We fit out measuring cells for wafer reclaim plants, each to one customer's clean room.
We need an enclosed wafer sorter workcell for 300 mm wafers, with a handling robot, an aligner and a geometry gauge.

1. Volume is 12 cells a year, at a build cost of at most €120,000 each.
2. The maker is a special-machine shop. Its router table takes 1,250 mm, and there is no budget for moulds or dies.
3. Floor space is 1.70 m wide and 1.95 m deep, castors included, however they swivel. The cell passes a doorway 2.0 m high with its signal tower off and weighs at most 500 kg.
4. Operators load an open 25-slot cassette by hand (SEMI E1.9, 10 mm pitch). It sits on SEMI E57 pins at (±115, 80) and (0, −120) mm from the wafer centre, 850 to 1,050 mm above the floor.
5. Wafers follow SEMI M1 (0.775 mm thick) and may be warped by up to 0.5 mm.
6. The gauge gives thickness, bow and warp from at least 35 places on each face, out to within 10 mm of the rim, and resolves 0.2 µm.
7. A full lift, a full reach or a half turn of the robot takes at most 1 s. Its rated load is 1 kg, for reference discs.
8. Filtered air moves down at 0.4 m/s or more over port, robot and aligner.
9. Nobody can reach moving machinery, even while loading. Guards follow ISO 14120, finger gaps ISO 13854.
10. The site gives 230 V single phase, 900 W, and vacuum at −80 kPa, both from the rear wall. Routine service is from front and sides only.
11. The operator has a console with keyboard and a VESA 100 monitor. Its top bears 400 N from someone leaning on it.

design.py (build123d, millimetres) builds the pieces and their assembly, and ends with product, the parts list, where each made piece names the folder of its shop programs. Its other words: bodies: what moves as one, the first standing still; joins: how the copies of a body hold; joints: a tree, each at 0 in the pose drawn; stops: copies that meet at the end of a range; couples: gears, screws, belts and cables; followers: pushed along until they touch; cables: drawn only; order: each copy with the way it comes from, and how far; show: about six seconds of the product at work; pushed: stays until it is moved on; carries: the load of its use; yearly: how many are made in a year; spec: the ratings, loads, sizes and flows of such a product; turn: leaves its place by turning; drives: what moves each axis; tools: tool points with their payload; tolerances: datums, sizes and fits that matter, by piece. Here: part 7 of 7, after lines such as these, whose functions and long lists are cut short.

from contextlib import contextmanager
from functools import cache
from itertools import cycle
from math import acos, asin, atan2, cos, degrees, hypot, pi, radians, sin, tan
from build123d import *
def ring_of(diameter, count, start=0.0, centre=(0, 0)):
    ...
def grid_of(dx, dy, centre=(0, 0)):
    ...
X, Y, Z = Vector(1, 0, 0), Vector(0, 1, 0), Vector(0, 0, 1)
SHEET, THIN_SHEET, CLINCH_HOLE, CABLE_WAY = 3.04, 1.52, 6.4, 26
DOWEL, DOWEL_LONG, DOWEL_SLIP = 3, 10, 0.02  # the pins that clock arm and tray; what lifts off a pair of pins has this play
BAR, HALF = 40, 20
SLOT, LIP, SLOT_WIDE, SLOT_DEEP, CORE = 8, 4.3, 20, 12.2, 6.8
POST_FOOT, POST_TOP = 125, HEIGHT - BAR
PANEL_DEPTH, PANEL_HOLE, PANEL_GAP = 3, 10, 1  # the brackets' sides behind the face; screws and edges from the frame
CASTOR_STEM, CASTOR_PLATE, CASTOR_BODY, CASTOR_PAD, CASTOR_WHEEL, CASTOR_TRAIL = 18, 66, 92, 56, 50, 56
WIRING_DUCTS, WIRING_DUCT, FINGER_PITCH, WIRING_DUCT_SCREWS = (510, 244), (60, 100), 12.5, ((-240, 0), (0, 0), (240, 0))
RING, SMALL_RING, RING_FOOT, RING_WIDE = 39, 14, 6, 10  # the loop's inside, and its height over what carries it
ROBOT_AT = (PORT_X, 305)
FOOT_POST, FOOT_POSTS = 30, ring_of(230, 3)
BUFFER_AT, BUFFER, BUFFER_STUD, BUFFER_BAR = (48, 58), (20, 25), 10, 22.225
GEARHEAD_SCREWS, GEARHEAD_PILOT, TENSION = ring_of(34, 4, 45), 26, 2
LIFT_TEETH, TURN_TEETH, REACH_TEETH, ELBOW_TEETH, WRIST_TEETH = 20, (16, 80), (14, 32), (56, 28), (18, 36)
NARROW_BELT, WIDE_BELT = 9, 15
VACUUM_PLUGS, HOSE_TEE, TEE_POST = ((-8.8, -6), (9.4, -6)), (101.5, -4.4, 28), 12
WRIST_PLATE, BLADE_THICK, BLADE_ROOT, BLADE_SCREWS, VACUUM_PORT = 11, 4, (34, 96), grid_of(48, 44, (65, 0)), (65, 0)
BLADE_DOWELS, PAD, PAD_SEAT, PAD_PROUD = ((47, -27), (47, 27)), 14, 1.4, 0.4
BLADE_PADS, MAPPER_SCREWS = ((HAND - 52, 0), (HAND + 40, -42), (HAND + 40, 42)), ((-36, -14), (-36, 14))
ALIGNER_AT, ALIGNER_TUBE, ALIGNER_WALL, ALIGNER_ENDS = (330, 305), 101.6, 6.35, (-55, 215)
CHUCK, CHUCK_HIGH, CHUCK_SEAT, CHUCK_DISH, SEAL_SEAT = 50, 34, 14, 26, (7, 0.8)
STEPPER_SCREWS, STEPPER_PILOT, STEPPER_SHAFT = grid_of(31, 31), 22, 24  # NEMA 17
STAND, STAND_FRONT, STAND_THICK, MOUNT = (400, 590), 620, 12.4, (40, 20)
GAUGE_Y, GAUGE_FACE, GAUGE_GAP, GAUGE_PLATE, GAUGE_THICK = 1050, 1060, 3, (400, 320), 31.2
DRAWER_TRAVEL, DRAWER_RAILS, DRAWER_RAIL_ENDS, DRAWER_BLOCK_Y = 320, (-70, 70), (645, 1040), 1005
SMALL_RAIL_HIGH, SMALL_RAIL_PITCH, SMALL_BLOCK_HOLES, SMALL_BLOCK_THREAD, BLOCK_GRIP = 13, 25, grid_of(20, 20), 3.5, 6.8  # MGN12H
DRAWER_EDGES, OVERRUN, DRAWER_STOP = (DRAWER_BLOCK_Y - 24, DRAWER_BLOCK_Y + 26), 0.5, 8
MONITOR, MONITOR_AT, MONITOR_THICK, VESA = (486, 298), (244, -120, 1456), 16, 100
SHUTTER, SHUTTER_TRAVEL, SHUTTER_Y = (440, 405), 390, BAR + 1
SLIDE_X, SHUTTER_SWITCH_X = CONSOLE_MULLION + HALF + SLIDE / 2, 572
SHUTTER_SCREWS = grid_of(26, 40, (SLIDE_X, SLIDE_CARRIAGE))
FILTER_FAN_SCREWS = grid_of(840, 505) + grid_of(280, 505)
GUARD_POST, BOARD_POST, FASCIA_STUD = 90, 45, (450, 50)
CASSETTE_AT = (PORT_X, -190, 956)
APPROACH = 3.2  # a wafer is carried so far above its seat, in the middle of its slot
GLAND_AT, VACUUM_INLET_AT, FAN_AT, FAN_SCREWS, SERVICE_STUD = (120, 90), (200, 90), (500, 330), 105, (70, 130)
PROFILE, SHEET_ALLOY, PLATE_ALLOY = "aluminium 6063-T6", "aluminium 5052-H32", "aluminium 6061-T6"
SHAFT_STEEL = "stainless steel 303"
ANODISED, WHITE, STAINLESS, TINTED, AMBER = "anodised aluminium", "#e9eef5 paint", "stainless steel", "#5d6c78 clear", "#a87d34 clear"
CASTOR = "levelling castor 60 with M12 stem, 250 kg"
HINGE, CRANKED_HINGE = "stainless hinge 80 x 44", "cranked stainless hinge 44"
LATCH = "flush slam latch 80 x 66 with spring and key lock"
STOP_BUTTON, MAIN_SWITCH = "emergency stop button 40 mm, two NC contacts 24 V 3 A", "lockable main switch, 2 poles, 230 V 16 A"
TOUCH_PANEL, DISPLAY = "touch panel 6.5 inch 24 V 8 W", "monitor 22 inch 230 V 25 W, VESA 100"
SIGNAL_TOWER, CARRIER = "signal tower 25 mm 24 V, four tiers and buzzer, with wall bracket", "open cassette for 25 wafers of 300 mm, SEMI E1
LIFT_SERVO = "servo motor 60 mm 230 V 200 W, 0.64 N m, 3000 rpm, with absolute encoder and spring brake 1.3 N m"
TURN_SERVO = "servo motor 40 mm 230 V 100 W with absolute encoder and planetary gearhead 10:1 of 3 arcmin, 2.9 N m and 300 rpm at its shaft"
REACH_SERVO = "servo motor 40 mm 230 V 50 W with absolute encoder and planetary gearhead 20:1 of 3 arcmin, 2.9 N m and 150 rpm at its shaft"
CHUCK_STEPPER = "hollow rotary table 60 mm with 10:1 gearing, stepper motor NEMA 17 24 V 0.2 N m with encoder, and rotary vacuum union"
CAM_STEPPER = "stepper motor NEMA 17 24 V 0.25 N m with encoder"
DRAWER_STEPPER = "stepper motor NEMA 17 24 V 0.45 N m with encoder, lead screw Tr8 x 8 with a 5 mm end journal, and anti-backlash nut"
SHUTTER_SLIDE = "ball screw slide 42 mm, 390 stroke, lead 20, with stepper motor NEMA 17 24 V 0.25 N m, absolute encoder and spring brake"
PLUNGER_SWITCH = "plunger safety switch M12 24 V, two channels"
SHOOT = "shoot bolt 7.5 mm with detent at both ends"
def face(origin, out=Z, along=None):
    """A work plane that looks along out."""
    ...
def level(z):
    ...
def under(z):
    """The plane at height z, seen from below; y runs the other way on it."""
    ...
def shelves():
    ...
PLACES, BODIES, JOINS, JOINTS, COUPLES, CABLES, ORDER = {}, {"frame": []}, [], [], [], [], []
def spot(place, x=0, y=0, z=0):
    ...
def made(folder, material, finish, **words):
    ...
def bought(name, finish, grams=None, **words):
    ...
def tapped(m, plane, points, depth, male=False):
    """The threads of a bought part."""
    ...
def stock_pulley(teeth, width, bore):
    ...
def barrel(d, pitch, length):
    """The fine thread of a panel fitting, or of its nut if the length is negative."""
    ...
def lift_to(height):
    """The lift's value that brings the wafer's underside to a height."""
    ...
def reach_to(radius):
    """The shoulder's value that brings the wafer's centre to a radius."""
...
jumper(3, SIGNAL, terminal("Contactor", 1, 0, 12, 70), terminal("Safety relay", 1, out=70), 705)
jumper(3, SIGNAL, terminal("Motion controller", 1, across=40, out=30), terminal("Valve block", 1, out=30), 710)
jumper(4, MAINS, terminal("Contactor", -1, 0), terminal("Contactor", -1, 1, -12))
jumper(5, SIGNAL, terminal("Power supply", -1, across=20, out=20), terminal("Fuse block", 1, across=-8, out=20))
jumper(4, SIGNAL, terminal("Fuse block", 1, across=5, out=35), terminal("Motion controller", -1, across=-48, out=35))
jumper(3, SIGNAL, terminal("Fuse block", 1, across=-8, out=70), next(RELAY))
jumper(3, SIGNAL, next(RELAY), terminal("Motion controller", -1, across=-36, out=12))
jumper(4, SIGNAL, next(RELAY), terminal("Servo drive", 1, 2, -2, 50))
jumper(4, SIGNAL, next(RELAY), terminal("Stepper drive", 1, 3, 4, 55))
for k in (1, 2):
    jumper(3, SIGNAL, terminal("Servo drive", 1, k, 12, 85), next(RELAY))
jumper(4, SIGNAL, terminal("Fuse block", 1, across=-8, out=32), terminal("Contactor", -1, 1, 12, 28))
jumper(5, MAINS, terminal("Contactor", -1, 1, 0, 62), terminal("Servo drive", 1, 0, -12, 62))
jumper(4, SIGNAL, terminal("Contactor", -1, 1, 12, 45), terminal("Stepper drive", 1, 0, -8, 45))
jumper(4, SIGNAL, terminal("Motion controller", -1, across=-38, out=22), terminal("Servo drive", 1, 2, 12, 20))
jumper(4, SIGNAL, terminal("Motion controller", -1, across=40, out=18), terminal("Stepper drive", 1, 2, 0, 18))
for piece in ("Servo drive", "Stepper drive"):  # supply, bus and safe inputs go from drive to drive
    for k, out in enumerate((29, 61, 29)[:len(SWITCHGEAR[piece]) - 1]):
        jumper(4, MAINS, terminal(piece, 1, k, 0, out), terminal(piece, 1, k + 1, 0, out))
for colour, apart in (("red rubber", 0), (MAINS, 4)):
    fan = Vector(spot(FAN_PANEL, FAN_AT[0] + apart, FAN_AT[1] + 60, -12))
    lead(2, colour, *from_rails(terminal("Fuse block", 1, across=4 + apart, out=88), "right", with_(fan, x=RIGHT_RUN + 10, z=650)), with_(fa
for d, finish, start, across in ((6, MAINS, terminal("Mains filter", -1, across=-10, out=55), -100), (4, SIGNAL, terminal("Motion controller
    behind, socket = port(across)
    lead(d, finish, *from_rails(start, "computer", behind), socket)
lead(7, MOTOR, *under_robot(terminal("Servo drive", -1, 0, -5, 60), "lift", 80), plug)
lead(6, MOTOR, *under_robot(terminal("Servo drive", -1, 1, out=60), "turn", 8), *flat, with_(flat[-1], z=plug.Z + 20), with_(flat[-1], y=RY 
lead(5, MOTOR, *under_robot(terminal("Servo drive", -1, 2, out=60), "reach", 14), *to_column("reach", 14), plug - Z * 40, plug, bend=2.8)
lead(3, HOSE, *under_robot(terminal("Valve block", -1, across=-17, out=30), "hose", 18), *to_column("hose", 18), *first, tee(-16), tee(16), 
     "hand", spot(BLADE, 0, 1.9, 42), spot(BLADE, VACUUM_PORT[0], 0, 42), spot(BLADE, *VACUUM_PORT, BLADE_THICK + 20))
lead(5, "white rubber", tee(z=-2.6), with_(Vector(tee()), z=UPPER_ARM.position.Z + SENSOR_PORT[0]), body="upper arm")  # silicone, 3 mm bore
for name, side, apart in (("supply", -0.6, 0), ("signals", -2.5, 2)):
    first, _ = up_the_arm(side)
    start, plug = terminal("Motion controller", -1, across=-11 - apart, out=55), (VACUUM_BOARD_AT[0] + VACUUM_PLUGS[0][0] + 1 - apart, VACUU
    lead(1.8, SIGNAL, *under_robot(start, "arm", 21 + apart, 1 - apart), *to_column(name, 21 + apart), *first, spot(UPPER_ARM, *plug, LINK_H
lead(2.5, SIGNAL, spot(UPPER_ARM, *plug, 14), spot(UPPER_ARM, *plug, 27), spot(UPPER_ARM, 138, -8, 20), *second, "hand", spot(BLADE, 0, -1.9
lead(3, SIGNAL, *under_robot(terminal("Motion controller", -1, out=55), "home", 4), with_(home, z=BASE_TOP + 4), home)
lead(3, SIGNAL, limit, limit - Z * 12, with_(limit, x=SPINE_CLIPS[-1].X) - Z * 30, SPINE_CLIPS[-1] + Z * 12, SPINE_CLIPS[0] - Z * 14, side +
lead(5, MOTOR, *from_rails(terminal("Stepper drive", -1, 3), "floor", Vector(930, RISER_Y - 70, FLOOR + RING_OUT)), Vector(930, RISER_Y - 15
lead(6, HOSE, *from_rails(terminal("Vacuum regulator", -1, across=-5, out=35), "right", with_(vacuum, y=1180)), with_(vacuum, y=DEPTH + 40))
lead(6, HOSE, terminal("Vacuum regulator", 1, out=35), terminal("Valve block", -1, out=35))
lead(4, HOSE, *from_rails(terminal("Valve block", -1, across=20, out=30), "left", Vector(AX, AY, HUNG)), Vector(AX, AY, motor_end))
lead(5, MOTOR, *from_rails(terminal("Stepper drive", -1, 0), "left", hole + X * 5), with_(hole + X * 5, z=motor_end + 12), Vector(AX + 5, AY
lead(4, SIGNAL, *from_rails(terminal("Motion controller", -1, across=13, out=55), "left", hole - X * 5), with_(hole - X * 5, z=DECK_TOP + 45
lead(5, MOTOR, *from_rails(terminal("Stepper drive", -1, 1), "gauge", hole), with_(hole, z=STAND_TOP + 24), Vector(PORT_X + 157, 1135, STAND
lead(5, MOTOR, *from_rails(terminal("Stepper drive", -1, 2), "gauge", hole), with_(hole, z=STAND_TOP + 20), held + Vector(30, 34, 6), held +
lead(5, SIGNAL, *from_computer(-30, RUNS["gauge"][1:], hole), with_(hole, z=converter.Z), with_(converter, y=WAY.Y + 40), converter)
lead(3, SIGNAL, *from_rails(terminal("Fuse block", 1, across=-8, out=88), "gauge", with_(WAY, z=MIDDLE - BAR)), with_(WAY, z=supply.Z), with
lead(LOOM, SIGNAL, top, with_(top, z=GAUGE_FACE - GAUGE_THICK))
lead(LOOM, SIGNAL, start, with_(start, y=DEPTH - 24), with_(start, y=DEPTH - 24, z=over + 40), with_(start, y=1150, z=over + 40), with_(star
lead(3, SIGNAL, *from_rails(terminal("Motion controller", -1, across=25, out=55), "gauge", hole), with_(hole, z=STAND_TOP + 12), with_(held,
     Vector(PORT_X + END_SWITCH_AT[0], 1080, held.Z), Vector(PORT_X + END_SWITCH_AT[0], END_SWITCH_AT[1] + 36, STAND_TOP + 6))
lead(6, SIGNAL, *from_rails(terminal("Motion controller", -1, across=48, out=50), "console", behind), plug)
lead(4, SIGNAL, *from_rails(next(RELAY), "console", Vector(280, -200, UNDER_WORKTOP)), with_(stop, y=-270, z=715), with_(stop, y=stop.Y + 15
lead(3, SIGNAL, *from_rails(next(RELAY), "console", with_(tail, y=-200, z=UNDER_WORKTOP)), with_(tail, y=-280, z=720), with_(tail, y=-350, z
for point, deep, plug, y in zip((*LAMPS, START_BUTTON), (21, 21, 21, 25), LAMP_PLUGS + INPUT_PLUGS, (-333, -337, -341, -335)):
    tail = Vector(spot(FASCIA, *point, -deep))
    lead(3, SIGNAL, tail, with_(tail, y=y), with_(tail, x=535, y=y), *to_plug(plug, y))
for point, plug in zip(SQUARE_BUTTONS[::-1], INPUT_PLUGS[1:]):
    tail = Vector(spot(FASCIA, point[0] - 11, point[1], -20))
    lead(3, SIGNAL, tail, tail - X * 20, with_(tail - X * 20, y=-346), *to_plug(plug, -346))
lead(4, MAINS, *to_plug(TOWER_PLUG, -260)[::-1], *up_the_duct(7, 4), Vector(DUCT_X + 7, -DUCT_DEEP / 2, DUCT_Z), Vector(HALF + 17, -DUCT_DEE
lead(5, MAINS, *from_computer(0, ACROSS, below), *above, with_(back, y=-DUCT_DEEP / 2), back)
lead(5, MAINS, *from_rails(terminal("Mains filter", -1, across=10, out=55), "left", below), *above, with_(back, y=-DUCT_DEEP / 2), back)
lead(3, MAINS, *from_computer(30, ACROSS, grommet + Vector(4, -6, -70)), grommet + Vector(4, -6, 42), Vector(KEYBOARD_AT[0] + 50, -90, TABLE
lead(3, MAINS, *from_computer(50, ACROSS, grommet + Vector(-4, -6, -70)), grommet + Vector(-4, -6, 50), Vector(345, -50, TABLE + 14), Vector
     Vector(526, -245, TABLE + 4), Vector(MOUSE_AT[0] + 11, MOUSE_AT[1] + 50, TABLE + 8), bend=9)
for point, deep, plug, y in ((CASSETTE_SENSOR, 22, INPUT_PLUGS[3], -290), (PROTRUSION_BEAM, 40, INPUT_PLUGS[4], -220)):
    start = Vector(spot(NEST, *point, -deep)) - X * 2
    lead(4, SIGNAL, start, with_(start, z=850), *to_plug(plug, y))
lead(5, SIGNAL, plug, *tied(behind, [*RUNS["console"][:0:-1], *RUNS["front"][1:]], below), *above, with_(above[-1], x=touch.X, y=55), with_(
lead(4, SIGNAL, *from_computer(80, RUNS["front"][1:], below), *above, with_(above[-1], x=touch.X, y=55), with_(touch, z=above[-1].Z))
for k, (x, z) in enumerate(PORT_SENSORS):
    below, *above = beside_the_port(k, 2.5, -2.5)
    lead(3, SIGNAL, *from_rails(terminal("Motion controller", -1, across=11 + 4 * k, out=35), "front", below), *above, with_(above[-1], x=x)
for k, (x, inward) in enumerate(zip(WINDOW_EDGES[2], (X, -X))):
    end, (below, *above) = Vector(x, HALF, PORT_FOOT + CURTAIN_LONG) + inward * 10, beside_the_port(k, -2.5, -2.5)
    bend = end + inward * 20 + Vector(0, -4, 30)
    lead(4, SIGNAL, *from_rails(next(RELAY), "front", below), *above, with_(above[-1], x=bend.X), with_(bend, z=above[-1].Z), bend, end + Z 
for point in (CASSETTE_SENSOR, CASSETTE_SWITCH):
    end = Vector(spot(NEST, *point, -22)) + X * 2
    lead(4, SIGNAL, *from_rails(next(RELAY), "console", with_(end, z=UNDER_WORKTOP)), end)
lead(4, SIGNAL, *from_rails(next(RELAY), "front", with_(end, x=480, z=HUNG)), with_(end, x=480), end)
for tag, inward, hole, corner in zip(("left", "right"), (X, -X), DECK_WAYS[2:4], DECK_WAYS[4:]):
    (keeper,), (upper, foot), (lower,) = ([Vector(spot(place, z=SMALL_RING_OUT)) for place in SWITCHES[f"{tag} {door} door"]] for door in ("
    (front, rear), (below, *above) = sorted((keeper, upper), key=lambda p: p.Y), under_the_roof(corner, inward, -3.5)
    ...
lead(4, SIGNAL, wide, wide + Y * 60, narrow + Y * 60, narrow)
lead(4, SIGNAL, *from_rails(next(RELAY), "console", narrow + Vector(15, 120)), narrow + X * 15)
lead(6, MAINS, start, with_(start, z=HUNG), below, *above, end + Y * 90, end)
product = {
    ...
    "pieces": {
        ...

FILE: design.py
        "Side rail": made("side_rail", PROFILE, ANODISED),
        "Long rail": made("long_rail", PROFILE, ANODISED),
        "Middle rail": made("middle_rail", PROFILE, ANODISED),
        "Cross rail": made("cross_rail", PROFILE, ANODISED),
        "Lower mullion": made("lower_mullion", PROFILE, ANODISED),
        "Rear mullion": made("rear_mullion", PROFILE, ANODISED),
        "Window mullion": made("window_mullion", PROFILE, ANODISED),
        "Port rail": made("port_rail", PROFILE, ANODISED),
        "Console upright": made("console_upright", PROFILE, ANODISED),
        "Console post": made("console_post", PROFILE, ANODISED),
        "Console round side rail": made("console_round_side_rail", PROFILE, ANODISED),
        "Console round front rail": made("console_round_front_rail", PROFILE, ANODISED),
        "Console side rail": made("console_side_rail", PROFILE, ANODISED),
        "Console front rail": made("console_front_rail", PROFILE, ANODISED),
        "Console mullion": made("console_mullion", PROFILE, ANODISED),
        "Fascia rail": made("fascia_rail", PROFILE, ANODISED),
        "Deck rail": made("deck_rail", PROFILE, ANODISED),
        "Console rear rail": made("console_front_rail", PROFILE, ANODISED),
        "Worktop cross rail": made("console_side_rail", PROFILE, ANODISED),
        "Long worktop rail": made("fascia_rail", PROFILE, ANODISED),
        "Short worktop rail": made("short_worktop_rail", PROFILE, ANODISED),
        "Angle bracket": bought("profile angle bracket 40 x 40, slot 8, with panel threads", "aluminium", 55, threads=tapped(5, level(HALF - PANEL_DEPTH), [(PANEL_HOLE, PANEL_HOLE)], 7) + tapped(5, under(PANEL_DEPTH - HALF), [(PANEL_HOLE, -PANEL_HOLE)], 7)),
        "Slot nut M8": bought("T-slot nut M8, slot 8, with earthing teeth", "zinc steel", 9, threads=tapped(8, level(-LIP), [(0, 0)], 10 - LIP)),
        "Flat slot nut M5": bought("flat T-slot nut M5, slot 8", "zinc steel", 10, threads=tapped(5, level(-LIP), [(0, 0)], 10 - LIP)),
        "Slot nut M5": bought("T-slot nut M5, slot 8", "zinc steel", 11, threads=tapped(5, level(-2), [(0, 0)], 8)),
        "Panel block": bought("panel fixing clip, slot 8, with M5 nut", "dark grey plastic", 14, threads=tapped(5, face((0, HALF - PANEL_DEPTH, PANEL_HOLE), Y), [(0, 0)], 2 * (HALF - PANEL_DEPTH))),
        "Corner cube": bought("profile corner cube 40, three-way", ANODISED, 95),
        "Cube cap": bought("cap for corner cube 40", "black plastic", 2),
        "Ball corner": bought("profile corner cap R40 with barbed peg", "black plastic", 35),
        "Castor body": bought(CASTOR, "#dde3e4 paint", 520),
        "Castor swivel": bought(CASTOR, "blackened steel", 300, threads=tapped(12, level(POST_FOOT + CASTOR_STEM), [(0, 0)], CASTOR_STEM, male=True)),
        "Castor pad": bought(CASTOR, "black plastic", 140),
        "Castor thumbwheel": bought(CASTOR, "#d2491e plastic", 30),
        "Castor wheel": bought(CASTOR, "black plastic", 55),
        "Deck": made("deck", PLATE_ALLOY, "black anodised aluminium"),
        "Gear plate": made("gear_plate", SHEET_ALLOY, "aluminium"),
        "DIN rail": bought("top-hat rail 35 x 7.5, 570 mm", "zinc steel", 190),
        "Terminal block": bought("terminal blocks L, N, PE 230 V 24 A, rail clip", "grey plastic", 120),
        "Circuit breaker": bought("circuit breaker (fuse) 2 poles 230 V 10 A with RCD 30 mA type B, rail clip", "white plastic", 240),
        "Mains filter": bought("mains filter 230 V 10 A, rail clip", "zinc steel", 450),
        "Contactor": bought("safety contactor 230 V 9 A, coil 24 V with diode, rail clip", "grey plastic", 480),
        "Safety relay": bought("configurable two-channel safety relay 24 V 5 W with 28 inputs, muting, monitored reset and delayed outputs, rail clip", "yellow plastic", 330),
        "Power supply": bought("power supply 230 V to 24 V 10 A 240 W, rail clip", "aluminium", 1000),
        "Fuse block": bought("electronic fuse block 24 V, branches of 6, 3, 2, 1 and 1 A, rail clip", "grey plastic", 170),
        "Motion controller": bought("motion controller 24 V 12 W with isolated inputs and outputs, rail clip", "dark grey plastic", 450),
        "Valve block": bought("vacuum valve block, two 3/2 solenoid valves 24 V 2 W, rail clip", "aluminium", 300),
        "Servo drive": bought("servo drive 230 V 200 W, 1.6 A rated, 5 A peak, built-in braking resistor, brake output, safe stop, safe speed, safe torque range and safe position outputs, rail clip", "dark grey plastic", 900),
        "Stepper drive": bought("closed-loop stepper drive 24 V 3 A, brake output, rail clip", "black paint", 250),
        "Vacuum regulator": bought("vacuum filter and regulator, rail clip", "light grey plastic", 350),
        "Cable bush": bought("ribbed push-in cable bush for a 26 mm hole", "black plastic", 2),
        "Nut M3": bought("ISO4032 M3", "stainless steel"),
        "Nut M4": bought("ISO4032 M4, thread lock", "stainless steel"),
        "Nut M5": bought("ISO4032 M5", "stainless steel"),
        "Clinch nut M5": bought("CLINCH M5", "zinc steel"),
        "Earth lug": bought("ring lug M5 for 2.5 mm2", "zinc steel", 1.5),
        "Earth lock washer": bought("serrated contact washer 5.3 x 16 x 1.2, NF E 25-511", "zinc steel", 1.7),
        "Earth screw": bought("ISO7380 M5x12", "stainless steel"),
        "Earth stud": bought("STUD M5x12", WHITE),
        "Fixing stud": bought("STUD M4x10", WHITE),
        "Computer": bought("fanless industrial computer 230 V 90 W", "dark grey paint", 4800),
        "Mains gland": bought("cable gland M20 with strain relief", "grey plastic", 15, threads=barrel(20, 1.5, 10)),
        "Vacuum inlet": bought("push-in bulkhead M12 for 6 mm hose", "nickel", 15, threads=barrel(12, 1, 12)),
        "Fan": bought("cabinet fan 120 mm 24 V 4 W", "black plastic", 180, threads=tapped(4, under(0), grid_of(FAN_SCREWS, FAN_SCREWS), 10)),
        "Filter fan": bought("slim fan filter unit 930 x 530, 230 V 140 W, 620 m3/h, filter H14", "aluminium", 17000, threads=tapped(5, level(0), FILTER_FAN_SCREWS, 10)),
        "Robot flange": made("robot_flange", PLATE_ALLOY, ANODISED),
        "Robot base": made("robot_base", PLATE_ALLOY, ANODISED),
        "Spine": made("spine", PLATE_ALLOY, ANODISED),
        "Tie rod": made("tie_rod", PLATE_ALLOY, ANODISED),
        "Buffer post": made("buffer_post", PLATE_ALLOY, ANODISED),
        "Connector plate": made("connector_plate", SHEET_ALLOY, ANODISED),
        "Body cover": made("body_cover", SHEET_ALLOY, ANODISED),
        "Carriage": made("carriage", PLATE_ALLOY, ANODISED),
        "Bearing retainer": made("bearing_retainer", PLATE_ALLOY, ANODISED),
        "Turn shaft": made("turn_shaft", SHAFT_STEEL, STAINLESS),
        "Shaft clamp": made("shaft_clamp", SHAFT_STEEL, STAINLESS),
        "Turn inner spacer": made("turn_inner_spacer", SHAFT_STEEL, STAINLESS),
        "Turn outer spacer": made("turn_outer_spacer", SHAFT_STEEL, STAINLESS),
        "Turn pulley": made("turn_pulley", PLATE_ALLOY, ANODISED),
        "Stop dog": made("stop_dog", "stainless steel 304", STAINLESS),
        "Column": made("column", PLATE_ALLOY, ANODISED),
        "Column cap": made("column_cap", PLATE_ALLOY, ANODISED),
        "Shoulder plate": made("shoulder_plate", PLATE_ALLOY, ANODISED),
        "Shoulder pin": made("shoulder_pin", SHAFT_STEEL, STAINLESS),
        "Shoulder hub": made("shoulder_hub", PLATE_ALLOY, ANODISED),
        "Shoulder inner spacer": made("shoulder_inner_spacer", SHAFT_STEEL, STAINLESS),
        "Shoulder outer spacer": made("shoulder_outer_spacer", SHAFT_STEEL, STAINLESS),
        "Shoulder pulley": made("shoulder_pulley", PLATE_ALLOY, ANODISED),
        "Upper arm": made("upper_arm", PLATE_ALLOY, ANODISED),
        "Upper arm cover": made("upper_arm_cover", SHEET_ALLOY, ANODISED),
        "Forearm": made("forearm", PLATE_ALLOY, ANODISED),
        "Forearm cover": made("forearm_cover", SHEET_ALLOY, ANODISED),
        "Pivot pin": made("pivot_pin", SHAFT_STEEL, STAINLESS),
        "Pivot inner spacer": made("pivot_inner_spacer", SHAFT_STEEL, STAINLESS),
        "Pivot outer spacer": made("pivot_outer_spacer", SHAFT_STEEL, STAINLESS),
        "Elbow hub": made("elbow_hub", PLATE_ALLOY, ANODISED),
        "Wrist hub": made("wrist_hub", PLATE_ALLOY, ANODISED),
        "Elbow pulley": made("elbow_pulley", PLATE_ALLOY, ANODISED),
        "Wrist cap": made("wrist_cap", PLATE_ALLOY, ANODISED),
        "Idler eccentric": made("idler_eccentric", SHAFT_STEEL, STAINLESS),
        "Wrist plate": made("wrist_plate", PLATE_ALLOY, "black anodised aluminium"),
        "Blade": made("blade", "aluminium 7075-T6", "dark grey anodised aluminium"),
        "Blade pad": made("blade_pad", "PPSU", "black plastic"),
        "Channel strip": made("channel_strip", "stainless steel 304", STAINLESS),
        "Blade clamp": made("blade_clamp", PLATE_ALLOY, ANODISED),
        "Vacuum board": made("vacuum_board", "FR4", "green"),
        "Turn liner": bought("flared PTFE cable bush 14 x 13.5, cut to length", "white plastic", 2),
        "Shoulder liner": bought("flared PTFE cable bush 10 x 9.5, cut to length", "white plastic", 1.4),
        "Elbow liner": bought("flared PTFE cable bush 8 x 7.5, cut to length", "white plastic", 0.7),
        "Wrist liner": bought("flared PTFE cable bush 8 x 7.5, cut short", "white plastic", 0.5),
        "Foot post": bought("hexagon spacer M4 x 30, male and female", "nickel", 10, threads=tapped(4, level(0), [(0, 0)], 8, male=True) + tapped(4, level(FOOT_POST), [(0, 0)], 10)),
        "Motor connector": bought("keyed hybrid plug and panel socket M16, 250 V 6 A", "nickel", 30, threads=barrel(16, 1, 10)),
        "Signal connector": bought("keyed plug and panel socket M12, 4 poles, 24 V", "nickel", 16, threads=barrel(12, 1, 10)),
        "Hose bulkhead": bought("push-in bulkhead M12 for 3 mm hose", "nickel", 15, threads=barrel(12, 1, 10)),
        "Parallel key": bought("parallel key DIN 6885 A 3 x 3 x 10", "steel", 0.7),
        "Washer M4": bought("ISO7089 M4", "stainless steel"),
        "Board spacer": bought("nylon spacer 3.2 x 6 x 3", "white plastic", 0.1),
        "Tee post": bought("hexagon spacer M3 x 12, male and female", "nickel", 2.5, threads=tapped(3, level(0), [(0, 0)], 8, male=True) + tapped(3, level(TEE_POST), [(0, 0)], TEE_POST / 2 + 1)),
        "Lift rail": bought("profile rail size 20, 430 mm, with flanged block", "steel", 950),
        "Lift block": bought("profile rail size 20, 430 mm, with flanged block", "steel", 400),
        "Ball screw": bought("ball screw 16 x 10, 555 mm, with flanged nut", "steel", 760),
        "Ball nut": bought("ball screw 16 x 10, 555 mm, with flanged nut", "steel", 200),
        "Screw support": bought("fixed-end support unit FK12, paired angular-contact bearings", "blackened steel", 210),
        "Screw support sleeve": bought("fixed-end support unit FK12, paired angular-contact bearings", "steel", 50),
        "Lift motor": bought(LIFT_SERVO, "black paint", 1280),
        "Lift motor shaft": bought(LIFT_SERVO, "steel", 70),
        "Turn motor": bought(TURN_SERVO, "black paint", 820, threads=tapped(4, level(0), GEARHEAD_SCREWS, 9)),
        "Turn motor shaft": bought(TURN_SERVO, "steel", 27),
        "Reach motor": bought(REACH_SERVO, "black paint", 720, threads=tapped(4, level(0), ring_of(34, 4), 9)),
        "Reach motor shaft": bought(REACH_SERVO, "steel", 27),
        "Lift motor pulley": stock_pulley(LIFT_TEETH, NARROW_BELT, 14),
        "Ball screw pulley": stock_pulley(LIFT_TEETH, NARROW_BELT, 10),
        "Turn pinion": stock_pulley(TURN_TEETH[0], WIDE_BELT, 10),
        "Reach pinion": stock_pulley(REACH_TEETH[0], WIDE_BELT, 10),
        "Lift belt": bought("toothed belt HTD 250-5M-9", "black rubber", 9),
        "Turn belt": bought("toothed belt HTD 460-5M-15", "black rubber", 26),
        "Reach belt": bought("toothed belt HTD 200-5M-15", "black rubber", 12),
        "Upper arm belt": bought("toothed belt HTD 590-5M-9, chloroprene with glass cords", "black rubber", 20),
        "Forearm belt": bought("toothed belt HTD 505-5M-9, chloroprene with glass cords", "black rubber", 17),
        "Inner ring 608": bought("BEARING 608", "steel"),
        "Outer ring 608": bought("BEARING 608", "steel"),
        "Inner ring 625": bought("BEARING 625", "steel"),
        "Outer ring 625": bought("BEARING 625", "steel"),
        "Inner ring 6005": bought("BEARING 6005", "steel"),
        "Outer ring 6005": bought("BEARING 6005", "steel"),
        "Inner ring 6202": bought("BEARING 6202", "steel"),
        "Outer ring 6202": bought("BEARING 6202", "steel"),
        "Inner ring 6804": bought("BEARING 6804", "steel"),
        "Outer ring 6804": bought("BEARING 6804", "steel"),
        "Inner ring 6805": bought("BEARING 6805", "steel"),
        "Outer ring 6805": bought("BEARING 6805", "steel"),
        "Spine dowel": bought("ISO2338 5x16", "steel"),
        "Stop pin": bought("ISO2338 6x12", "steel"),
        "Arm dowel": bought("ISO2338 3x10", "steel"),
        "Buffer": bought("polyurethane rubber buffer 20 x 25, 80 Shore A, 170 N/mm, with M6 stud", "black rubber", 15, threads=tapped(6, level(0), [(0, 0)], BUFFER_STUD, male=True)),
        "Home sensor": bought("inductive home sensor 24 V", "black plastic", 12),
        "Limit sensor": bought("inductive limit sensor 24 V, normally closed", "black plastic", 12),
        "Mapping sensor": bought("wafer mapping laser sensor 24 V, range 105 mm", "black plastic", 35),
        "Hose tee": bought("tee for 3 mm hose, with a 3.3 mm barbed branch and a fixing eye", "white plastic", 1),
        "Hose fitting": bought("push-in fitting M5 for 3 mm hose", "nickel", 3, threads=tapped(5, level(0), [(0, 0)], 4, male=True)),
        "Port seal": bought("ORING 7x1", "black rubber"),
        "Wafer": bought("silicon wafer 300 mm", "#5a6078 chrome", 128, prop=True),
        "Aligner body": made("aligner_body", PROFILE, ANODISED),
        "Chuck": made("chuck", "acetal (POM)", "white plastic"),
        "Gauge stand": made("gauge_stand", "mild steel S235", "nickel"),
        "Gauge post": made("gauge_post", "steel C45", "nickel"),

        "Lower gauge plate": made("lower_gauge_plate", "mild steel S235", "nickel"),
        "Upper gauge plate": made("upper_gauge_plate", "mild steel S235", "nickel"),
        "Gauge spacer": made("gauge_spacer", "stainless steel 304", STAINLESS),
        "Wafer rest": made("wafer_rest", "acetal (POM)", "white plastic"),
        "Drawer motor block": made("drawer_motor_block", PLATE_ALLOY, ANODISED),
        "Drawer bearing block": made("drawer_bearing_block", PLATE_ALLOY, ANODISED),
        "Drawer plate": made("drawer_plate", PLATE_ALLOY, ANODISED),
        "Drawer upright": made("drawer_upright", PLATE_ALLOY, ANODISED),
        "Tray slide": made("tray_slide", PLATE_ALLOY, ANODISED),
        "Tray yoke": made("tray_yoke", PLATE_ALLOY, ANODISED),
        "Tine": made("tine", PLATE_ALLOY, ANODISED),
        "Tine pad": bought("self-adhesive wafer pad 6 x 1, rubber FKM", "black rubber", 0.05),
        "Tray cam": made("tray_cam", "phosphor bronze", "bronze"),
        "Lead tray": made("lead_tray", SHEET_ALLOY, "aluminium"),
        "Gauge hood": made("gauge_hood", SHEET_ALLOY, "#b9bcbc paint"),
        "Hood front": made("hood_front", SHEET_ALLOY, "#b9bcbc paint"),
        "Chuck motor": bought(CHUCK_STEPPER, "black paint", 450, threads=tapped(3, level(0), STEPPER_SCREWS, 5)),
        "Chuck motor shaft": bought(CHUCK_STEPPER, "steel", 120),
        "Chuck motor pinion": bought(CHUCK_STEPPER, "steel", 6),
        "Cam motor": bought(CAM_STEPPER, "black paint", 270, threads=tapped(3, level(0), STEPPER_SCREWS, 5)),
        "Cam motor shaft": bought(CAM_STEPPER, "steel", 8),
        "Drawer motor": bought(DRAWER_STEPPER, "black paint", 380, threads=tapped(3, level(0), STEPPER_SCREWS, 5)),
        "Lead screw": bought(DRAWER_STEPPER, "steel", 210),
        "Lead nut": bought(DRAWER_STEPPER, "brass", 12),
        "Drawer rail": bought("miniature profile rail MGN12, 395 mm, with block", "steel", 255),
        "Drawer block": bought("miniature profile rail MGN12, 395 mm, with block", "steel", 54, threads=tapped(3, level(SMALL_RAIL_HIGH), SMALL_BLOCK_HOLES, SMALL_BLOCK_THREAD + 0.3)),
        "Tray rail": bought("miniature profile rail MGN12, 70 mm, with block", "steel", 45),
        "Tray block": bought("miniature profile rail MGN12, 70 mm, with block", "steel", 54, threads=tapped(3, level(SMALL_RAIL_HIGH), SMALL_BLOCK_HOLES, SMALL_BLOCK_THREAD + 0.3)),
        "Chuck seal": bought("ORING 5x1", "black rubber"),
        "Edge sensor": bought("laser line sensor in a fork, 28 mm, 24 V", "dark grey paint", 220),
        "Tube cap": bought("ribbed end cap for square tube 101.6", "black plastic", 60),
        "Gauge mount": bought("vibration mount 40 x 20, M8 both ends", "black rubber", 60, threads=tapped(8, level(MOUNT[1]), [(0, 0)], 9) + tapped(8, under(0), [(0, 0)], 9)),
        "Gauge dowel": bought("ISO2338 6x40", "steel"),
        "Post dowel": bought("ISO2338 5x16", "steel"),
        "Tray dowel": bought("ISO2338 3x10", "steel"),
        "Drawer stop": bought("ISO2338 8x30", "steel"),
        "Cam stop": bought("ISO2338 3x16", "steel"),
        "Lead tray spacer": bought("nylon spacer 4.3 x 8 x 14", "white plastic", 0.6),
        "Probe": bought("capacitive distance probe 10 mm with guard ring, range 2.5 mm", STAINLESS, 9),
        "Probe converter": bought("capacitive probe multiplexer and converter 24 V 20 W, 14 bit", "aluminium", 900),
        "Monitor mullion": made("monitor_mullion", PROFILE, ANODISED),
        "Side panel": made("side_panel", SHEET_ALLOY, WHITE),
        "Service panel": made("service_panel", SHEET_ALLOY, WHITE),
        "Fan panel": made("fan_panel", SHEET_ALLOY, WHITE),
        "Vent panel": made("vent_panel", SHEET_ALLOY, WHITE),
        "Rear panel": made("rear_panel", SHEET_ALLOY, WHITE),
        "Front panel": made("front_panel", SHEET_ALLOY, WHITE),
        "Console side panel": made("console_side_panel", SHEET_ALLOY, WHITE),
        "Console floor": made("console_floor", SHEET_ALLOY, WHITE),
        "Roof panel": made("roof_panel", SHEET_ALLOY, WHITE),
        "Filter roof panel": made("filter_roof_panel", SHEET_ALLOY, WHITE),
        "Front floor": {"folder": "roof_panel", "material": SHEET_ALLOY, "finish": WHITE},
        "Rear floor": made("rear_floor", SHEET_ALLOY, WHITE),
        "First window": made("first_window", "PC", TINTED),
        "Second window": made("second_window", "PC", TINTED),
        "Port window": made("port_window", "PC", TINTED),
        "Fourth window": made("fourth_window", "PC", TINTED),
        "Port plate": made("port_plate", SHEET_ALLOY, "#a4b2b8 paint"),
        "Shutter": made("shutter", SHEET_ALLOY, ANODISED),
        "Shutter guide": made("shutter_guide", "acetal (POM)", "black plastic"),
        "Touch panel carrier": made("touch_panel_carrier", SHEET_ALLOY, WHITE),
        "Fascia": made("fascia", SHEET_ALLOY, WHITE),
        "Switch guard": made("switch_guard", SHEET_ALLOY, "aluminium"),
        "Switch well": made("switch_well", "acetal (POM)", "#22282c plastic"),
        "Worktop": made("worktop", "phenolic laminate", "black plastic"),
        "Upper keeper door": made("upper_keeper_door", SHEET_ALLOY, WHITE),
        "Upper latch door": made("upper_latch_door", SHEET_ALLOY, WHITE),
        "Lower door": made("lower_door", SHEET_ALLOY, WHITE),
        "Wide console door": made("wide_console_door", SHEET_ALLOY, WHITE),
        "Narrow console door": made("narrow_console_door", SHEET_ALLOY, WHITE),
        "Keeper": made("keeper", PLATE_ALLOY, ANODISED),
        "Top duct": made("top_duct", "PVC", "white plastic"),
        "Down duct": made("down_duct", "PVC", "white plastic"),
        "Cassette pin": made("cassette_pin", "stainless steel 303", "stainless steel"),
        "Panel board": made("panel_board", "FR4", "green"),
        "Filter hanger": made("filter_hanger", PROFILE, ANODISED),
        "Filter bearer": made("filter_bearer", PROFILE, ANODISED),
        "Filter rail": made("filter_rail", PROFILE, ANODISED),
        "Door stiffener": made("door_stiffener", PROFILE, ANODISED),
        "Cable mast": made("cable_mast", PLATE_ALLOY, ANODISED),
        "Cable arm": made("cable_arm", SHEET_ALLOY, ANODISED),
        "Coil hanger": made("coil_hanger", PLATE_ALLOY, ANODISED),
        "Flat cable clamp": bought("split strain-relief clamp for a 20 mm flat cable", "aluminium", 12),
        "Cable clip 3": bought("lined P-clip 3 mm for M4", STAINLESS, 2),
        "Cable clip 5": bought("lined P-clip 5 mm for M4", STAINLESS, 2.5),
        "Cable clip 9": bought("lined P-clip 9 mm for M4", STAINLESS, 4),
        "Cable clip 13": bought("lined P-clip 13 mm for M5", STAINLESS, 5),
        "Cable ring": bought("cable tie ring 42 mm, slot clip", "black plastic", 6),
        "Cross cable ring": bought("cable tie ring 42 mm, crosswise, slot clip", "black plastic", 6),
        "Plate cable ring": bought("cable tie ring 42 mm with M4 nut", "black plastic", 6, threads=tapped(4, under(0), [(0, 0)], RING_FOOT)),
        "Small cable ring": bought("cable tie ring 14 mm, slot clip", "black plastic", 3),
        "Upper wiring duct": bought("slotted wiring duct 60 x 100 x 570 with lid and M4 nuts, for control leads", "grey plastic", 380, threads=tapped(4, under(0), WIRING_DUCT_SCREWS, 6)),
        "Lower wiring duct": bought("slotted wiring duct 60 x 100 x 570 with lid and M4 nuts, for power leads", "grey plastic", 380, threads=tapped(4, under(0), WIRING_DUCT_SCREWS, 6)),
        "Hinge frame leaf": bought(HINGE, STAINLESS, 50),
        "Hinge door leaf": bought(HINGE, STAINLESS, 42),
        "Cranked frame leaf": bought(CRANKED_HINGE, STAINLESS, 45),
        "Cranked door leaf": bought(CRANKED_HINGE, STAINLESS, 42),
        "Latch housing": bought(LATCH, STAINLESS, 110),
        "Latch slider": bought(LATCH, STAINLESS, 70),
        "Shoot bolt housing": bought(SHOOT, "zinc steel", 150, threads=tapped(5, level(-SHEET), [(0, 0)], 9)),
        "Shoot bolt": bought(SHOOT, STAINLESS, 25),
        "Door switch": bought("coded door safety switch 24 V with 30 N holding magnet, slot clip", "dark grey plastic", 60),
        "Door switch target": bought("coded door switch target with two sleeved fixing holes", "dark grey plastic", 18),
        "Light curtain": bought("safety light curtain strip 310 mm 24 V, resolution 14 mm, no dead zone, slot clip", "yellow paint", 190),
        "Shutter slide": bought(SHUTTER_SLIDE, ANODISED, 1900),
        "Shutter carriage": bought(SHUTTER_SLIDE, "steel", 180, threads=tapped(4, face((-SLIDE_X, SHUTTER_Y, 0), -Y), SHUTTER_SCREWS, -6)),
        "Shutter switch": bought("coded safety switch 24 V, range 8 mm, slot clip", "dark grey plastic", 45),
        "Shutter edge": bought("hollow edge profile 7 x 25, rubber EPDM, on an aluminium carrier, 416 mm", "black rubber", 80),
        "Sill lip": bought("self-adhesive lip profile 20 x 12, rubber EPDM, 311 mm", "#a4b2b8 rubber", 17),
        "Port sensor": bought("light barrier 24 V, sender or receiver", "white plastic", 25, threads=tapped(3, under(0), [(0, -16), (0, 16)], 7)),
        "Stop button base": bought(STOP_BUTTON, "#d8c31e plastic", 55, threads=barrel(22, 1, 14)),
        "Stop button head": bought(STOP_BUTTON, "#d8322c plastic", 15),
        "Main switch base": bought(MAIN_SWITCH, "black plastic", 70, threads=barrel(22, 1, 14)),
        "Main switch lock": bought(MAIN_SWITCH, "#a8301c plastic", 3),
        "Main switch shroud": bought("push-on terminal shroud for the main switch, IP 20, with cable grip", "black plastic", 20),
        "Red lamp": bought("panel LED lamp 12 mm red 24 V", "#7a2a28 plastic", 8, threads=barrel(12, 1, 14)),
        "Green lamp": bought("panel LED lamp 12 mm green 24 V", "#8af0c0 plastic", 8, threads=barrel(12, 1, 14)),
        "Start button": bought("push button 16 mm 24 V, start and reset", STAINLESS, 18, threads=barrel(16, 1, 14)),
        "Square button": bought("lit square push button 22 mm 24 V, load and unload", "#b9cdf5 plastic", 20, threads=barrel(22, 1, 14)),
        "Panel nut M12": bought("panel nut M12x1", "nickel", 2, threads=barrel(12, 1, -3)),
        "Panel nut M16": bought("panel nut M16x1", "nickel", 3, threads=barrel(16, 1, -3)),
        "Panel nut M20": bought("gland nut M20x1.5", "nickel", 5, threads=barrel(20, 1.5, -4)),
        "Panel nut M22": bought("panel nut M22x1", "nickel", 5, threads=barrel(22, 1, -4)),
        "Spacer post M3x90": bought("hexagon spacer M3 x 90", "nickel", 16, threads=tapped(3, level(GUARD_POST), [(0, 0)], GUARD_POST)),
        "Spacer post M3x45": bought("hexagon spacer M3 x 45", "nickel", 8, threads=tapped(3, level(BOARD_POST), [(0, 0)], BOARD_POST)),
        "Touch panel case": bought(TOUCH_PANEL, "black plastic", 480),
        "Touch screen": bought(TOUCH_PANEL, "#d5e9f5 plastic", 70),
        "Monitor case": bought(DISPLAY, "black plastic", 2400, threads=tapped(4, under(-44), grid_of(VESA, VESA), 10)),
        "Monitor screen": bought(DISPLAY, "#c4defa plastic", 600),
        "Monitor arm": bought("monitor arm, VESA 100, for profile", "black paint", 900),
        "Keyboard": bought("USB keyboard 5 V", "#1c2126 plastic", 520),
        "Mouse": bought("USB mouse 5 V", "#14181d plastic", 90),
        "Tower bracket": bought(SIGNAL_TOWER, "white plastic", 70),
        "Tower cover": bought("push-on cover for the signal tower's wall bracket", "white plastic", 8),
        "Tower base": bought(SIGNAL_TOWER, "#dfe6f0 plastic", 25),
        "Tower blue tier": bought(SIGNAL_TOWER, "#9fd0fa plastic", 14),
        "Tower green tier": bought(SIGNAL_TOWER, "#20e0a0 plastic", 14),
        "Tower amber tier": bought(SIGNAL_TOWER, "#c8862a plastic", 14),
        "Tower red tier": bought(SIGNAL_TOWER, "#a01824 plastic", 14),
        "Tower buzzer": bought(SIGNAL_TOWER, "#dfe6f0 plastic", 14),
        "Tower cap": bought(SIGNAL_TOWER, "#c2d0da plastic", 8),
        "Cassette sensor": bought("cassette presence sensor 24 V, M12 stem", STAINLESS, 120, threads=barrel(12, 1, 22)),
        "Cassette switch": bought(PLUNGER_SWITCH, STAINLESS, 43, threads=barrel(12, 1, 22)),
        "Cassette switch plunger": bought(PLUNGER_SWITCH, "black plastic", 2),
        "Protrusion sensor": bought("laser wafer protrusion sensor M12 24 V, range 300 mm", "black plastic", 20, threads=barrel(12, 1, 22)),
        "Cassette shell": bought(CARRIER, AMBER, 900, prop=True),
        "Cassette left shelves": bought(CARRIER, "#7d5e2c plastic", 200, prop=True),
        "Cassette right shelves": bought(CARRIER, "#7d5e2c plastic", 200, prop=True),
        "Cassette comb": bought(CARRIER, "white plastic", 60, prop=True),
        "Cassette left handle": bought(CARRIER, "#dccb8c plastic", 90, prop=True),
        "Cassette right handle": bought(CARRIER, "#dccb8c plastic", 90, prop=True),
        "Button screw M3x6": bought("ISO7380 M3x6", "stainless steel"),
        "Button screw M3x8": bought("ISO7380 M3x8", "stainless steel"),
        "Button screw M3x10": bought("ISO7380 M3x10", "stainless steel"),
        "Button screw M4x8": bought("ISO7380 M4x8", "stainless steel"),
        "Button screw M4x10": bought("ISO7380 M4x10", "stainless steel"),
        "Button screw M4x12": bought("ISO7380 M4x12", "stainless steel"),
        "Button screw M4x16": bought("ISO7380 M4x16", "stainless steel"),
        "Button screw M4x25": bought("ISO7380 M4x25", "stainless steel"),
        "Button screw M5x10": bought("ISO7380 M5x10, locking patch", "stainless steel"),
        "Button screw M5x16": bought("ISO7380 M5x16", "stainless steel"),
        "Button screw M5x20": bought("ISO7380 M5x20", "stainless steel"),
        "Button screw M8x16": bought("ISO7380 M8x16", "stainless steel"),
        "Button screw M8x20": bought("ISO7380 M8x20", "stainless steel"),
        "Cap screw M3x10": bought("ISO4762 M3x10", "stainless steel"),
        "Cap screw M3x12": bought("ISO4762 M3x12", "stainless steel"),
        "Cap screw M3x16": bought("ISO4762 M3x16", "stainless steel"),
        "Cap screw M3x20": bought("ISO4762 M3x20", "stainless steel"),
        "Cap screw M3x25": bought("ISO4762 M3x25", "stainless steel"),
        "Cap screw M4x10": bought("ISO4762 M4x10", "stainless steel"),
        "Cap screw M4x12": bought("ISO4762 M4x12", "stainless steel"),
        "Cap screw M4x16": bought("ISO4762 M4x16", "stainless steel"),
        "Cap screw M4x20": bought("ISO4762 M4x20", "stainless steel"),
        "Cap screw M4x30": bought("ISO4762 M4x30", "stainless steel"),
        "Cap screw M5x16": bought("ISO4762 M5x16", "stainless steel"),
        "Cap screw M5x20": bought("ISO4762 M5x20", "stainless steel"),
        "Cap screw M5x50": bought("ISO4762 M5x50", "stainless steel"),
        "Cap screw M6x16": bought("ISO4762 M6x16", "stainless steel"),
        "Cap screw M6x25": bought("ISO4762 M6x25", "stainless steel"),
        "Cap screw M6x40": bought("ISO4762 M6x40", "stainless steel"),
        "Cap screw M8x16": bought("ISO4762 M8x16", "stainless steel"),
        "Cap screw M8x20": bought("ISO4762 M8x20", "stainless steel"),
        "Cap screw M8x25": bought("ISO4762 M8x25", "stainless steel"),
        "Cap screw M8x80": bought("ISO4762 M8x80", "stainless steel"),
        "Countersunk screw M3x12": bought("ISO10642 M3x12", "stainless steel"),
        "Countersunk screw M4x12": bought("ISO10642 M4x12", "stainless steel"),
        "Countersunk screw M5x12": bought("ISO10642 M5x12, locking patch", "stainless steel"),
        "Countersunk screw M5x20": bought("ISO10642 M5x20", "stainless steel"),
        "Set screw M3x4": bought("ISO4026 M3x4, locking patch", "stainless steel"),
        "Set screw M4x8": bought("ISO4026 M4x8", "stainless steel"),
        "Set screw M4x20": bought("ISO4026 M4x20", "stainless steel"),
        "Set screw M6x12": bought("ISO4026 M6x12", "stainless steel"),
    },
    "bodies": BODIES,
    "joins": JOINS,
    "joints": JOINTS,
    "couples": COUPLES,
    "followers": [{"joint": "tray", "between": [yoke_copy, cam], "toward": -1}, {"joint": "stop dog", "between": [dog, dog_pin], "pushed": True}],
    "stops": [*[{"joint": "cam", "at": angle, "between": [cam_dog, pin]} for angle, pin in zip((0, 180), cam_stops)],
              *[{"joint": "drawer", "at": end, "between": [drawer_plate, pin]} for end, pin in zip((-OVERRUN, DRAWER_TRAVEL + OVERRUN), drawer_stops)]],
    "drives": [
        {"joint": "lift", "by": LIFT_MOTOR, "rated": 340, "peak": 1000, "speed": 450, "brake": True},
        {"joint": "turn", "by": TURN_MOTOR, "rated": 13, "peak": 26, "speed": 360},
        {"joint": "shoulder", "by": REACH_MOTOR, "rated": 6, "peak": 10, "speed": 180},
        {"joint": "chuck", "by": CHUCK_MOTOR[:2], "rated": 0.8, "peak": 1.5, "speed": 360},  # 0.2 N m through 18:180 give 1.8 at rest, and about 1.1 at speed
        {"joint": "drawer", "by": DRAWER_MOTOR[:2], "rated": 50, "peak": 100, "speed": 150},
        {"joint": "cam", "by": CAM_MOTOR, "rated": 0.15, "peak": 0.25, "speed": 270},
        {"joint": "shutter", "by": SHUTTER_DRIVE, "rated": 42, "peak": 70, "speed": 250, "brake": True},
    ],
    "tools": [{"on": blade, "at": spot(BLADE, BLADE_PADS[0][0] + 10, 0, BLADE_THICK), "payload_kg": 1}],

    "cables": CABLES,
    "order": ORDER,
    "show": [
        {"move": {"lift": lift_to(CASSETTE_AT[2] + shelves()[12] + APPROACH)}, "seconds": 0.5},
        {"move": {"shoulder": reach_to(ROBOT_AT[1] - CASSETTE_AT[1])}, "seconds": 0.8},
        {"move": {"shoulder": 0}, "seconds": 0.8},
        {"move": {"shutter": SHUTTER_TRAVEL}, "seconds": 1.6},
        {"move": {"turn": -90}, "seconds": 0.6},
        {"move": {"lift": lift_to(CHUCK_AT.position.Z + CHUCK_HIGH + APPROACH)}, "seconds": 0.6},
        {"move": {"shoulder": reach_to(ROBOT_AT[0] - ALIGNER_AT[0])}, "seconds": 0.6},
        {"move": {"chuck": 360, "cam": 180}, "seconds": 1},
        {"move": {"shoulder": 0}, "seconds": 0.5},
        {"move": {"lift": lift_to(GAUGE_FACE + 6)}, "seconds": 0.6},
        {"move": {"turn": -180}, "seconds": 0.6},
        {"move": {"drawer": DRAWER_TRAVEL, "shoulder": reach_to(GAUGE_Y - DRAWER_TRAVEL - ROBOT_AT[1])}, "seconds": 1},
        {"move": {"shoulder": 0, "drawer": 0}, "seconds": 1},
        {"move": {"turn": 0, "cam": 0}, "seconds": 0.8},
        {"move": {"lift": lift_to(CASSETTE_AT[2] + shelves()[22] + APPROACH)}, "seconds": 0.8},
        {"move": {"shutter": 0}, "seconds": 1.6},
        {"move": {"shoulder": reach_to(ROBOT_AT[1] - CASSETTE_AT[1])}, "seconds": 0.8},
    ],
    "carries": [{"on": [WORKTOP_COPY], "newtons": 400}],
    "spec": {"grams": 440000, "volts": 230, "watts": 900, "mates": [["Monitor case-1", "VESA 100"]],
             "flows": [{"of": "air", "bar": -0.8, "in": spot(BLADE, *BLADE_PADS[1], BLADE_THICK - 0.5), "out": spot(BLADE, *VACUUM_PORT, BLADE_THICK + 14), "bore": 0.8}]},
    "tolerances": {"together": [["Upper gauge plate", "Lower gauge plate"]],
                   **{piece: {"features": [{"at": [x, y, thick / 2], "size": "H7", "position": DOWEL_SLIP} for x, y in BLADE_DOWELS]} for piece, thick in (("Wrist plate", WRIST_PLATE), ("Blade", BLADE_THICK))}},
}
